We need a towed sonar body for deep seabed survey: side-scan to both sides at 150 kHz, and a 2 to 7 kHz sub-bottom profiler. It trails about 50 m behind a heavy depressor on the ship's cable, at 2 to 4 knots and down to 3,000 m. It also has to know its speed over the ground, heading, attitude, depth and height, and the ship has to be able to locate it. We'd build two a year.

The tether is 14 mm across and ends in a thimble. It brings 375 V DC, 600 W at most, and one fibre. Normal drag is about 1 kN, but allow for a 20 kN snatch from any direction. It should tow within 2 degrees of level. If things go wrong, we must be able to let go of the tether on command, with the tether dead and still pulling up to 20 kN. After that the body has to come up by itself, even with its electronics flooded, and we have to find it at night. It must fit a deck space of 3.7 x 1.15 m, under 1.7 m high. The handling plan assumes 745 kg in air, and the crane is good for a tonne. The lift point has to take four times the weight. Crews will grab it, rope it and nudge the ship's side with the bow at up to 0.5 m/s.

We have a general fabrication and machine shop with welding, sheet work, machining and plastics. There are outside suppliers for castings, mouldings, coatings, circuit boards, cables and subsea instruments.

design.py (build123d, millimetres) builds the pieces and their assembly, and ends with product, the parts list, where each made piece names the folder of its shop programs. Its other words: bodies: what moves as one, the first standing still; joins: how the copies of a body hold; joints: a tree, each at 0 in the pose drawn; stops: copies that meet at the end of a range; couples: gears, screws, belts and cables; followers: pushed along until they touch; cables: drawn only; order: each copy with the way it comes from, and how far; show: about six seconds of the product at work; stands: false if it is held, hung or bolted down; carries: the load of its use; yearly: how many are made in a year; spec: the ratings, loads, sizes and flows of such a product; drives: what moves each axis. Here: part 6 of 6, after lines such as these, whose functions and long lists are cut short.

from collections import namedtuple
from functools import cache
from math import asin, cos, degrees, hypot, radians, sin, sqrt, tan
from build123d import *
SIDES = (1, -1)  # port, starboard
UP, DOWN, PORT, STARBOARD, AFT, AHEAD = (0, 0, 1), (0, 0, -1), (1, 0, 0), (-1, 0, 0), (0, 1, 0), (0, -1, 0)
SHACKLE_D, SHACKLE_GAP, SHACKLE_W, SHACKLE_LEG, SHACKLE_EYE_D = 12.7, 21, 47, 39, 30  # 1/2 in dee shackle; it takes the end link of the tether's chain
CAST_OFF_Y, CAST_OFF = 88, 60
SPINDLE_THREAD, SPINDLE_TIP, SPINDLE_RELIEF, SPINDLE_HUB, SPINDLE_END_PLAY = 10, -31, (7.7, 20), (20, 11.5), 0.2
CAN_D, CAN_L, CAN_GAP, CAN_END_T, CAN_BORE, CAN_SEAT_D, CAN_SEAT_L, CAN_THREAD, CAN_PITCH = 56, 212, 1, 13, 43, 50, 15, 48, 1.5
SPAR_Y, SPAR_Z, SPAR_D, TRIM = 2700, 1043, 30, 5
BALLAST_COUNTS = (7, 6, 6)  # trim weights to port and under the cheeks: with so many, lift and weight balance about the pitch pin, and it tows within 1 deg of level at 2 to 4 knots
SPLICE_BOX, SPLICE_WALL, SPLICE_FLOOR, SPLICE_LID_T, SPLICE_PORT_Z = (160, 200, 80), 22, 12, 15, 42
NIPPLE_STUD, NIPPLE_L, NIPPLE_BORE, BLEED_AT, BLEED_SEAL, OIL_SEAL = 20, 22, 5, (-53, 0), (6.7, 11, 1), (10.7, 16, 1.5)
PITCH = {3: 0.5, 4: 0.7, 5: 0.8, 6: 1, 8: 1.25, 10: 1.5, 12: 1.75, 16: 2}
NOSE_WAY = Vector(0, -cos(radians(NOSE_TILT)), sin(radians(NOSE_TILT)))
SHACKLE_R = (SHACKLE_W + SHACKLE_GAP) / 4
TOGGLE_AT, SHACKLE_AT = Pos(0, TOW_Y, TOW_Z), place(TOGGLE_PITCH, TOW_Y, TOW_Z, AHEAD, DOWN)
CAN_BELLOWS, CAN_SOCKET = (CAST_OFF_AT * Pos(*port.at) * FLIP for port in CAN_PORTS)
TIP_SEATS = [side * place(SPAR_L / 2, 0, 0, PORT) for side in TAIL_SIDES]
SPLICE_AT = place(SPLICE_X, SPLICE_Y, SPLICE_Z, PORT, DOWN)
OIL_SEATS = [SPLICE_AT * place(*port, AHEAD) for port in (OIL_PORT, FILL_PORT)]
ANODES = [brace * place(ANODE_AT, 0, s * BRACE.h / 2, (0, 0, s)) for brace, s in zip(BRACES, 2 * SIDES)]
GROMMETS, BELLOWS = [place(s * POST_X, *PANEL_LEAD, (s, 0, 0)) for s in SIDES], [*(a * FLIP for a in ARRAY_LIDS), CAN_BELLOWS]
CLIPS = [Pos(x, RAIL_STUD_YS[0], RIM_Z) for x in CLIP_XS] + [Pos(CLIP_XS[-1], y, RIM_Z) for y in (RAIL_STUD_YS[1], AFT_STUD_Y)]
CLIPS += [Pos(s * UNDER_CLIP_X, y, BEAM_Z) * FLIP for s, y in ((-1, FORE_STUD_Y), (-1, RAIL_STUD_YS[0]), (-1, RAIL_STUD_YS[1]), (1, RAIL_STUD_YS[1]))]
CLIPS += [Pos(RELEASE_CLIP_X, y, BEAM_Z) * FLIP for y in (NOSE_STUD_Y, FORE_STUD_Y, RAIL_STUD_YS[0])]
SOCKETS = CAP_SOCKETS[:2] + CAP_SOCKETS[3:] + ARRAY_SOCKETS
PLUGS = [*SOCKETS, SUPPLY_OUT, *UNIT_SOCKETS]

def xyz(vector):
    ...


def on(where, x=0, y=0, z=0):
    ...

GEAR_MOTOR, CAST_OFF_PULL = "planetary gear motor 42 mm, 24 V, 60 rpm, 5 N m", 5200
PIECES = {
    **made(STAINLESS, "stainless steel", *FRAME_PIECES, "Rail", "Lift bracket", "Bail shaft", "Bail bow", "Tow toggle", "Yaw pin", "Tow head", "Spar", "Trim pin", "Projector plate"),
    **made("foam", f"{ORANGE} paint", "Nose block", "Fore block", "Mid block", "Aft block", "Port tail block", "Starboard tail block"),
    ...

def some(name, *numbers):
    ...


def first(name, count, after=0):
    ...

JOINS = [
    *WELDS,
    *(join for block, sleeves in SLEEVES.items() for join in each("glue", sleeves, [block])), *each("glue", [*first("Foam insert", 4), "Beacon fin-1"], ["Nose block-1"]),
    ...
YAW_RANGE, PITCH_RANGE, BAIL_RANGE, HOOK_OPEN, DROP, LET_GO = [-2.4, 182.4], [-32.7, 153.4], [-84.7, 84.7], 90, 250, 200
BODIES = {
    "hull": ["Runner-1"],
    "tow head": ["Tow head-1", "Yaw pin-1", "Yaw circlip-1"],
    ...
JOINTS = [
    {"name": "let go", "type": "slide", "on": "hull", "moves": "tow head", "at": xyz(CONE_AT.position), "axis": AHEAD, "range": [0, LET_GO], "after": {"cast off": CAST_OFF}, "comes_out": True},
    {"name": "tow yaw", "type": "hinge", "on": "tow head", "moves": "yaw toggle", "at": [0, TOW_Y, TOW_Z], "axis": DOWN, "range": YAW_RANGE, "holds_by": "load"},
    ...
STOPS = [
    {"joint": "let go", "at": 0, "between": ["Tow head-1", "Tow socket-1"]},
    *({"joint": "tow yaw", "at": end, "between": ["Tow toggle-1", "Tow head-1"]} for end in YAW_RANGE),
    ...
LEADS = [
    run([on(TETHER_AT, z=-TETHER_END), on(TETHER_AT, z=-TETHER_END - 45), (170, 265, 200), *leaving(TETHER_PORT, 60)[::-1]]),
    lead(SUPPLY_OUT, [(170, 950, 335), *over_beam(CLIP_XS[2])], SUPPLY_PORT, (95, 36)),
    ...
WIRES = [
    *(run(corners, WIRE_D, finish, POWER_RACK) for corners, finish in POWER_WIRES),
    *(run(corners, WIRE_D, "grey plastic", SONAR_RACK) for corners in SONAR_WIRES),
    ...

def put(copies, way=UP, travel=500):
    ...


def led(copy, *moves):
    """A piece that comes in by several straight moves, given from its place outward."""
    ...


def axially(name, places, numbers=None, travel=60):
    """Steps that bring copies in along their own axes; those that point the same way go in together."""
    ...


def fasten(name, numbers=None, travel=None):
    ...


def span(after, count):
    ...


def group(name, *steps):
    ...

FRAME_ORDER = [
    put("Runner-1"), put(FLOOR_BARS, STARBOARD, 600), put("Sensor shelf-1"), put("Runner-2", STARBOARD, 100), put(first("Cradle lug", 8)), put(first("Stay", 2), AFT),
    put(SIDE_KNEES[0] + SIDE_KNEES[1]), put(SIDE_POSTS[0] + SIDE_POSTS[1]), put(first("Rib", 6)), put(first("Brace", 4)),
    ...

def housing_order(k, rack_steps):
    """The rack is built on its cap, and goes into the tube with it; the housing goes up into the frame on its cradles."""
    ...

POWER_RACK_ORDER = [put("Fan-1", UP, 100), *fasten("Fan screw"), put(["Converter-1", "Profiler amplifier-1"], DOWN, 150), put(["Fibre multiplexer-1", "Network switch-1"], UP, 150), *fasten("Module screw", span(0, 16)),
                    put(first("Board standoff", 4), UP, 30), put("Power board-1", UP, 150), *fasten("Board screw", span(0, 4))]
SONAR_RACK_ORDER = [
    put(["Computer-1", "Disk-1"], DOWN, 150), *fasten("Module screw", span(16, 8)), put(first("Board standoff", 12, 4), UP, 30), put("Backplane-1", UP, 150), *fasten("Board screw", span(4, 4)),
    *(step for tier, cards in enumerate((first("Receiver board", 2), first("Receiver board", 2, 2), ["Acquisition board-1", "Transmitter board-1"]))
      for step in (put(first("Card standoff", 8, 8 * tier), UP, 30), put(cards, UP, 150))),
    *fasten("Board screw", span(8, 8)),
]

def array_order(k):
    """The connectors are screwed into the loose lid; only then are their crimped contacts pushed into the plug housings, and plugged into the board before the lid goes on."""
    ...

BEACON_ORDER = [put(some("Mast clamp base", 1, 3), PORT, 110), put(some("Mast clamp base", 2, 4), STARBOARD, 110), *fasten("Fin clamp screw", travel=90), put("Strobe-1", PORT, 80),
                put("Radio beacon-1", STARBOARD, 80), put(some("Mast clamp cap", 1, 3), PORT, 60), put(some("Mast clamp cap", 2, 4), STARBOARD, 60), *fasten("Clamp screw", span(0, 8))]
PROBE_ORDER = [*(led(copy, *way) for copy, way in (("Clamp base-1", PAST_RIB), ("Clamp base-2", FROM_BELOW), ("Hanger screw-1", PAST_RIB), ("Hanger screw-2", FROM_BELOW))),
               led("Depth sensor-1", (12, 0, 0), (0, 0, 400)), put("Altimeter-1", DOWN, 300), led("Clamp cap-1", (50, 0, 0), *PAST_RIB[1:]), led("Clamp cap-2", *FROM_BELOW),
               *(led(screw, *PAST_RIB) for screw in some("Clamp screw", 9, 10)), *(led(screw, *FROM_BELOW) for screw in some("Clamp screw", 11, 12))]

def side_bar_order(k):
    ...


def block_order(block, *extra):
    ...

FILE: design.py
# The tow release is built and filled on the bench; its pin goes on to the spindle through the port cheek and the cone, and is keyed from below. Only a bench supply of 6 V, 0.5 A shuts it.
# The spindle is set on the motor's shaft to a gauge, with the shaft pushed in, so that the thrust bearing carries before the gearbox does
TOW_ORDER = [
    group("thrust cup", put("Thrust cup-1"), *fasten("Motor dowel", [2])),
    group("release drive", put(["Release gearbox-1", "Release motor-1", "Release motor shaft-1"]), put("Tow release spindle-1", PORT, 40), *fasten("Spindle set screw"),
          put("Motor flange-1", PORT, 145), *fasten("Motor screw"), put([f"Thrust bearing {part}-1" for part in ("shaft washer", "balls", "housing washer")], PORT, 130),
          put("@thrust cup", PORT, 130), put(["Bearing inner ring-1", "Bearing outer ring-1"], PORT, 120), *fasten("Spindle circlip", travel=110)),
    group("tow release", put("Tow release barrel-1"), put("Shaft seal-1", STARBOARD, 30), *fasten("Motor dowel", [1]), put("Can O-ring-1", STARBOARD, 50), put("@release drive", STARBOARD, 120),
          put("Motor can-1", STARBOARD, CAN_L), put(f"Bulkhead connector-{len(SOCKETS) + 1}", STARBOARD, 30), put(f"Bellows-{len(BELLOWS)}", STARBOARD, 30)),
    led("@tow release", (-59, 0, 0), (0, 30, 0), (0, 0, -30), (-350, 0, 0)), *fasten("Barrel washer"), *fasten("Barrel screw"),
    led(f"Lead plug-{PLUGS.index(CAN_SOCKET) + 1}", (-20, 0, 0), (0, 15, -30), (-250, 0, 0)),
    group("toggle", put("Tow toggle-1"), *fasten("Yaw bush"), *fasten("Tow bush"), put("Shackle-1", DOWN, 80), put("Shackle pin-1", AHEAD, 60)),
    group("tow joint", put("Tow head-1"), put("@toggle", AHEAD, 100), put("Yaw pin-1", UP, 110), put("Yaw circlip-1", DOWN, 20)),
    put("@tow joint", AHEAD, LET_GO), put("Tow release pin-1", PORT, 150), *fasten("Pin key"),
]
ORDER = [
    *FRAME_ORDER, *axially("Anode", ANODES, travel=150), *fasten("Anode bolt"), *fasten("Anode nut"), *fasten("Rim washer"), *fasten("Rim bolt"),
    put(first("Guide pin", 2), DOWN, 200), *fasten("Guide sleeve", travel=50), *fasten("Guide washer"), *fasten("Guide screw"),
    group("splice box", put("Splice box-1"), put("Terminal strip-1", PORT, 100), *fasten("Terminal screw"), put("Hybrid connector-1", AHEAD, 60), put(["Splice connector-1", "Fibre connector-2"], AFT, 60),
          put(first("Oil seal", 2), AHEAD, 30), put(["Oil nipple-1", "Fill valve-1"], AHEAD, 30), put("Splice gasket-1", PORT, 30), put("Splice lid-1", PORT, 30),
          *fasten("Splice lid washer"), *fasten("Splice lid screw"), put("Bleed seal-1", PORT, 30), *fasten("Bleed screw", [1])),
    put("@splice box", PORT, 150), *fasten("Splice foot screw"), put("Compensator-1", PORT, 150), *fasten("Compensator screw"),
    put(first("Rubber mount", 4), UP, 40), *fasten("Mount nut", span(0, 4)),
    group("profiler", put("Projector plate-1"), put("Projector-1", UP, 100), *fasten("Projector screw"), *fasten("Projector nut")),
    led("@profiler", (0, 0, 40), (0, 630, 0), (0, 0, -350)), *fasten("Mount nut", span(4, 4)),
    *housing_order(0, POWER_RACK_ORDER), *housing_order(1, SONAR_RACK_ORDER),
    *fasten("Dowel"), led("Motion sensor-1", (0, 0, 30), (400, 0, 0)), *fasten("Motion sensor screw"), *PROBE_ORDER, *array_order(0), *array_order(1),
    *(led(weight, (0, 0, 10), (0, 900, 0)) for weight in [*first("Trim weight", BALLAST_COUNTS[0]), "Ballast plate-1"]),
    put(first("Ballast bolt", 2), DOWN, 250), *fasten("Floor nut"), *(led(nut, (0, 0, 20), (0, 900, 0)) for nut in first("Ballast nut", 2)),
    put("Log pad-1", DOWN, 350), put("Doppler log-1", DOWN, 350), *fasten("Log bush"), *fasten("Log washer"), *fasten("Log spring washer"), *fasten("Log screw"),
    group("drop weight", put("Drop weight-1"), put("Weight loop-1", UP, 50)), put("@drop weight", DOWN, 300),
    {"put": ["Release body-1", "Release hook-1"], "path": [[0, 0, -4.5], [0, 75, 0], [-62, 0, 0], [0, 0, -45], [0, 60, 0], [0, 0, -60], [-400, 0, 0]]}, *fasten("Release bolt"), *fasten("Release nut"),
    *TOW_ORDER, *axially("Lead plug", PLUGS, span(15, 4), 60), *axially("Lead plug", PLUGS, span(0, 15), 20),
    *(step for n in span(20, 6) for step in axially("Lead plug", PLUGS, [n], 20)), put("Fibre plug-1", AFT, 20),
    *(led(plug, (0, 16, 0), (250, 0, 0)) for plug in ("Lead plug-20", "Fibre plug-2")), put("Hybrid plug-1", AHEAD, 20),
    led("Tether socket-1", (0, 38, 0), (-49, 0, 0), (0, -30, 0), (0, 0, -200)), *fasten("Tether screw"), put("Dummy plug-1", AHEAD, 200),
    *(step for n in span(0, len(CLIPS)) for step in (*axially("Lead clip", CLIPS, [n], 30), *fasten("Clip screw", [n]))),
    group("fin", put("Fin-1"), put("Trim bush-1", PORT, 30), put("Trim bush-2", STARBOARD, 30)), put("@fin", UP, 200), *fasten("Fin bolt"), *fasten("Fin nut"),
    *fasten("Tail ballast bolt"), *fasten("Cheek nut"), *(put(weight, DOWN, 160) for weight in first("Trim weight", sum(BALLAST_COUNTS[1:]), BALLAST_COUNTS[0])),
    put(some("Ballast plate", 2, 3), DOWN, 60), *fasten("Ballast nut", span(2, 4), 50),
    put("Mid block-1"), *block_order("Fore block-1"), *block_order("Aft block-1"), *block_order("Port tail block-1"), *block_order("Starboard tail block-1"),
    *block_order("Nose block-1", put(first("Foam insert", 4), NOSE_WAY, 50), put("Beacon fin-1", UP, 100)),
    group("lift", put("Bail shaft-1"), put("Bail bow-1", UP, 50), put("Lift bracket-1", PORT, 30), put("Lift bracket-2", STARBOARD, 30), put("Rail-1", PORT, 30), put("Rail-2", STARBOARD, 30),
          *fasten("Bracket screw"), put(first("Tie bar", 2), DOWN, 60), *fasten("Tie screw")),
    put("@lift", UP, 100), *fasten("Block stud"), *fasten("Tail stud"), *fasten("Rail stud"), *fasten("Beam nut"), *fasten("Stud washer", travel=70), *fasten("Rail washer", travel=70),
    *fasten("Stud nut", travel=70),
    put("Spar-1", PORT, 450), put("Trim pin-1", PORT, 120), put("Trim link-1", PORT, 100), put("Trim link-2", STARBOARD, 100),
    *fasten("Trim washer"), *fasten("Trim bolt"), *fasten("Trim nut"), put("Tailplane-1", PORT, 400), put("Tailplane-2", STARBOARD, 400), *axially("Tip washer", TIP_SEATS), *fasten("Tip screw"),
    *BEACON_ORDER, *side_bar_order(0), *side_bar_order(1),
    group("nose unit", put("Nose flange-1"), put("Nose transducer-1", NOSE_WAY, 100), *fasten("Head screw"), put(f"Lead plug-{len(PLUGS)}", -NOSE_WAY, 30)),
    put("@nose unit", NOSE_WAY, 160), *fasten("Flange washer"), *fasten("Flange bolt"),
    put("Port bow fairing-1", PORT, 450), put("Starboard bow fairing-1", STARBOARD, 450),
    put(["Mid panel-1", "Aft panel-1"], PORT, 150), put(["Mid panel-2", "Aft panel-2"], STARBOARD, 150),
    *(step for part in ("Panel washer", "Panel screw")
      for step in (put(some(part, 1, 3), AHEAD, 200), *(led(copy, (0, -20, 0), (150 * side, -20, 0)) for copy, side in zip(some(part, 2, 4), SIDES)))),
    *fasten("Panel washer", span(4, 20), 20), *fasten("Panel screw", span(4, 20)),
    put("Grommet-1", PORT, 30), put("Grommet-2", STARBOARD, 30),
    put("Bumper return-1", PORT, 100), put("Bumper return-2", STARBOARD, 100), put("Bumper-1", AHEAD, 100), *fasten("Bumper washer", travel=100), *fasten("Bumper screw", travel=150),
    put(some("Test weight", 1, 3, 4, 5), UP, 300), put(some("Test weight", 2, 6, 7), UP, 300),
]

product = {
    "name": "Acoustic deep-tow sonar vehicle, 3,000 m",
    "yearly": 2,
    "pieces": PIECES,
    "bodies": BODIES,
    "joins": JOINS,
    "joints": JOINTS,
    "stops": STOPS,
    "followers": [{"joint": "drop", "between": ["Weight loop-1", "Release hook-1"], "toward": 1}],
    "couples": [{"follows": "spindle", "drive": "cast off", "ratio": 360 / PITCH[SPINDLE_THREAD], "between": ["Tow release spindle-1", "Tow release pin-1"]}],
    # The vehicle itself is towed. Its releases have no brakes: worm and lead screw lock themselves
    "drives": [{"joint": "release", "by": ["Release body-1", "Release hook-1"], "rated": 25, "peak": 40, "speed": 30, "brake": True},
               {"joint": "cast off", "by": ["Release gearbox-1", "Release motor shaft-1"], "rated": CAST_OFF_PULL, "peak": 7400, "speed": 1.5, "brake": True}],
    # 375 V DC, 1.6 A, an earth core and one fibre: tether socket, splice box, power housing. The stop button and insulation monitor on deck cut it.
    # 48 V, 6 A from the converter: profiler amplifier, which drives the projector by its own lead.
    # 24 V, 12 A from the converter to the power board, a fuse and a soft-starting switch for each: sonar housing 1.8 A (link lead), Doppler log 0.8 A, nose transducer 0.5 A,
    #     altimeter and depth sensor 0.1 A; a fuse for fibre multiplexer, network switch (0.3 A each) and fan (0.1 A). RS-232 lines run through the board to the switch.
    # 24 V on the backplane: motion sensor, and the transmitter's storage bank, which gives 200 W a side for 1 ms by a transmit lead to each array.
    #     5 V, 5 A: computer and disk, 2.4 A. A second 5 V, 5 A, filtered: receivers, hydrophones and the 3.3 V rail (acquisition, preamplifiers), 0.8 A in all.
    #     The arrays' receive leads and both hydrophones end on the backplane, each behind its own fuse.
    # The acquisition board fires profiler amplifier and nose transducer by two cores of the link lead. A leak probe in each housing reports to the power board.
    # Strobe, radio beacon and acoustic release run on their own cells. The release's second output, 24 V 4 A, drives the tow release's motor (2.8 A, held to 4 at its peak) by a lead of its own:
    #     one command casts off the tether and drops the weight, with no power from the ship. The tether's plug then pulls out under the vehicle's lift.
    "cables": LEADS + WIRES,
    "order": ORDER,
    "show": [
        {"move": {"tow yaw": 90}, "seconds": 0.6},
        {"move": {"tow pitch": 110, "trim": -2 * TRIM}, "seconds": 0.8},
        {"move": {"tow yaw": 120, "tow pitch": 75, "trim": -TRIM, "lift bail": 5, "cast off": CAST_OFF / 4}, "seconds": 1.5},
        {"move": {"tow yaw": 60, "tow pitch": 90, "lift bail": -5, "cast off": CAST_OFF / 2}, "seconds": 1.5},
        {"move": {"tow yaw": 90, "cast off": CAST_OFF, "release": HOOK_OPEN, "lift bail": 0}, "seconds": 3},
        {"move": {"let go": LET_GO}, "seconds": 0.6},
        {"light": True, "seconds": 0.5},
    ],
    "stands": False,
    "carries": [{"on": ["Shackle-1"], "newtons": 1000}],
    "spec": {
        "size": [3410, 1032, None],
        "grams": 745000,
        "volts": 375,
        "watts": 600,
        "loads": [{"on": "Bail bow-1", "newtons": 35000, "way": UP},  # four times its weight in air
                  {"on": "Yaw pin-1", "newtons": 20000, "way": AHEAD},  # a snatch on the tether, level
                  {"on": "Shackle-1", "newtons": 20000, "way": DOWN, "at": xyz(on(SHACKLE_AT, SHACKLE_LEG + SHACKLE_R))}],  # and at its steepest, through the whole joint
        "work": [{"drive": "cast off", "by": "motor", "out": "cast off", "travel": CAST_OFF, "newtons": 4000, "rated": CAST_OFF_PULL}],
        "flows": [{"of": "oil", "bar": 0.5, "in": xyz(on(OIL_SEATS[0], z=NIPPLE_L)), "out": xyz(on(SPLICE_AT, z=SPLICE_BOX[2] - 10)), "bore": 4}],
    },
}
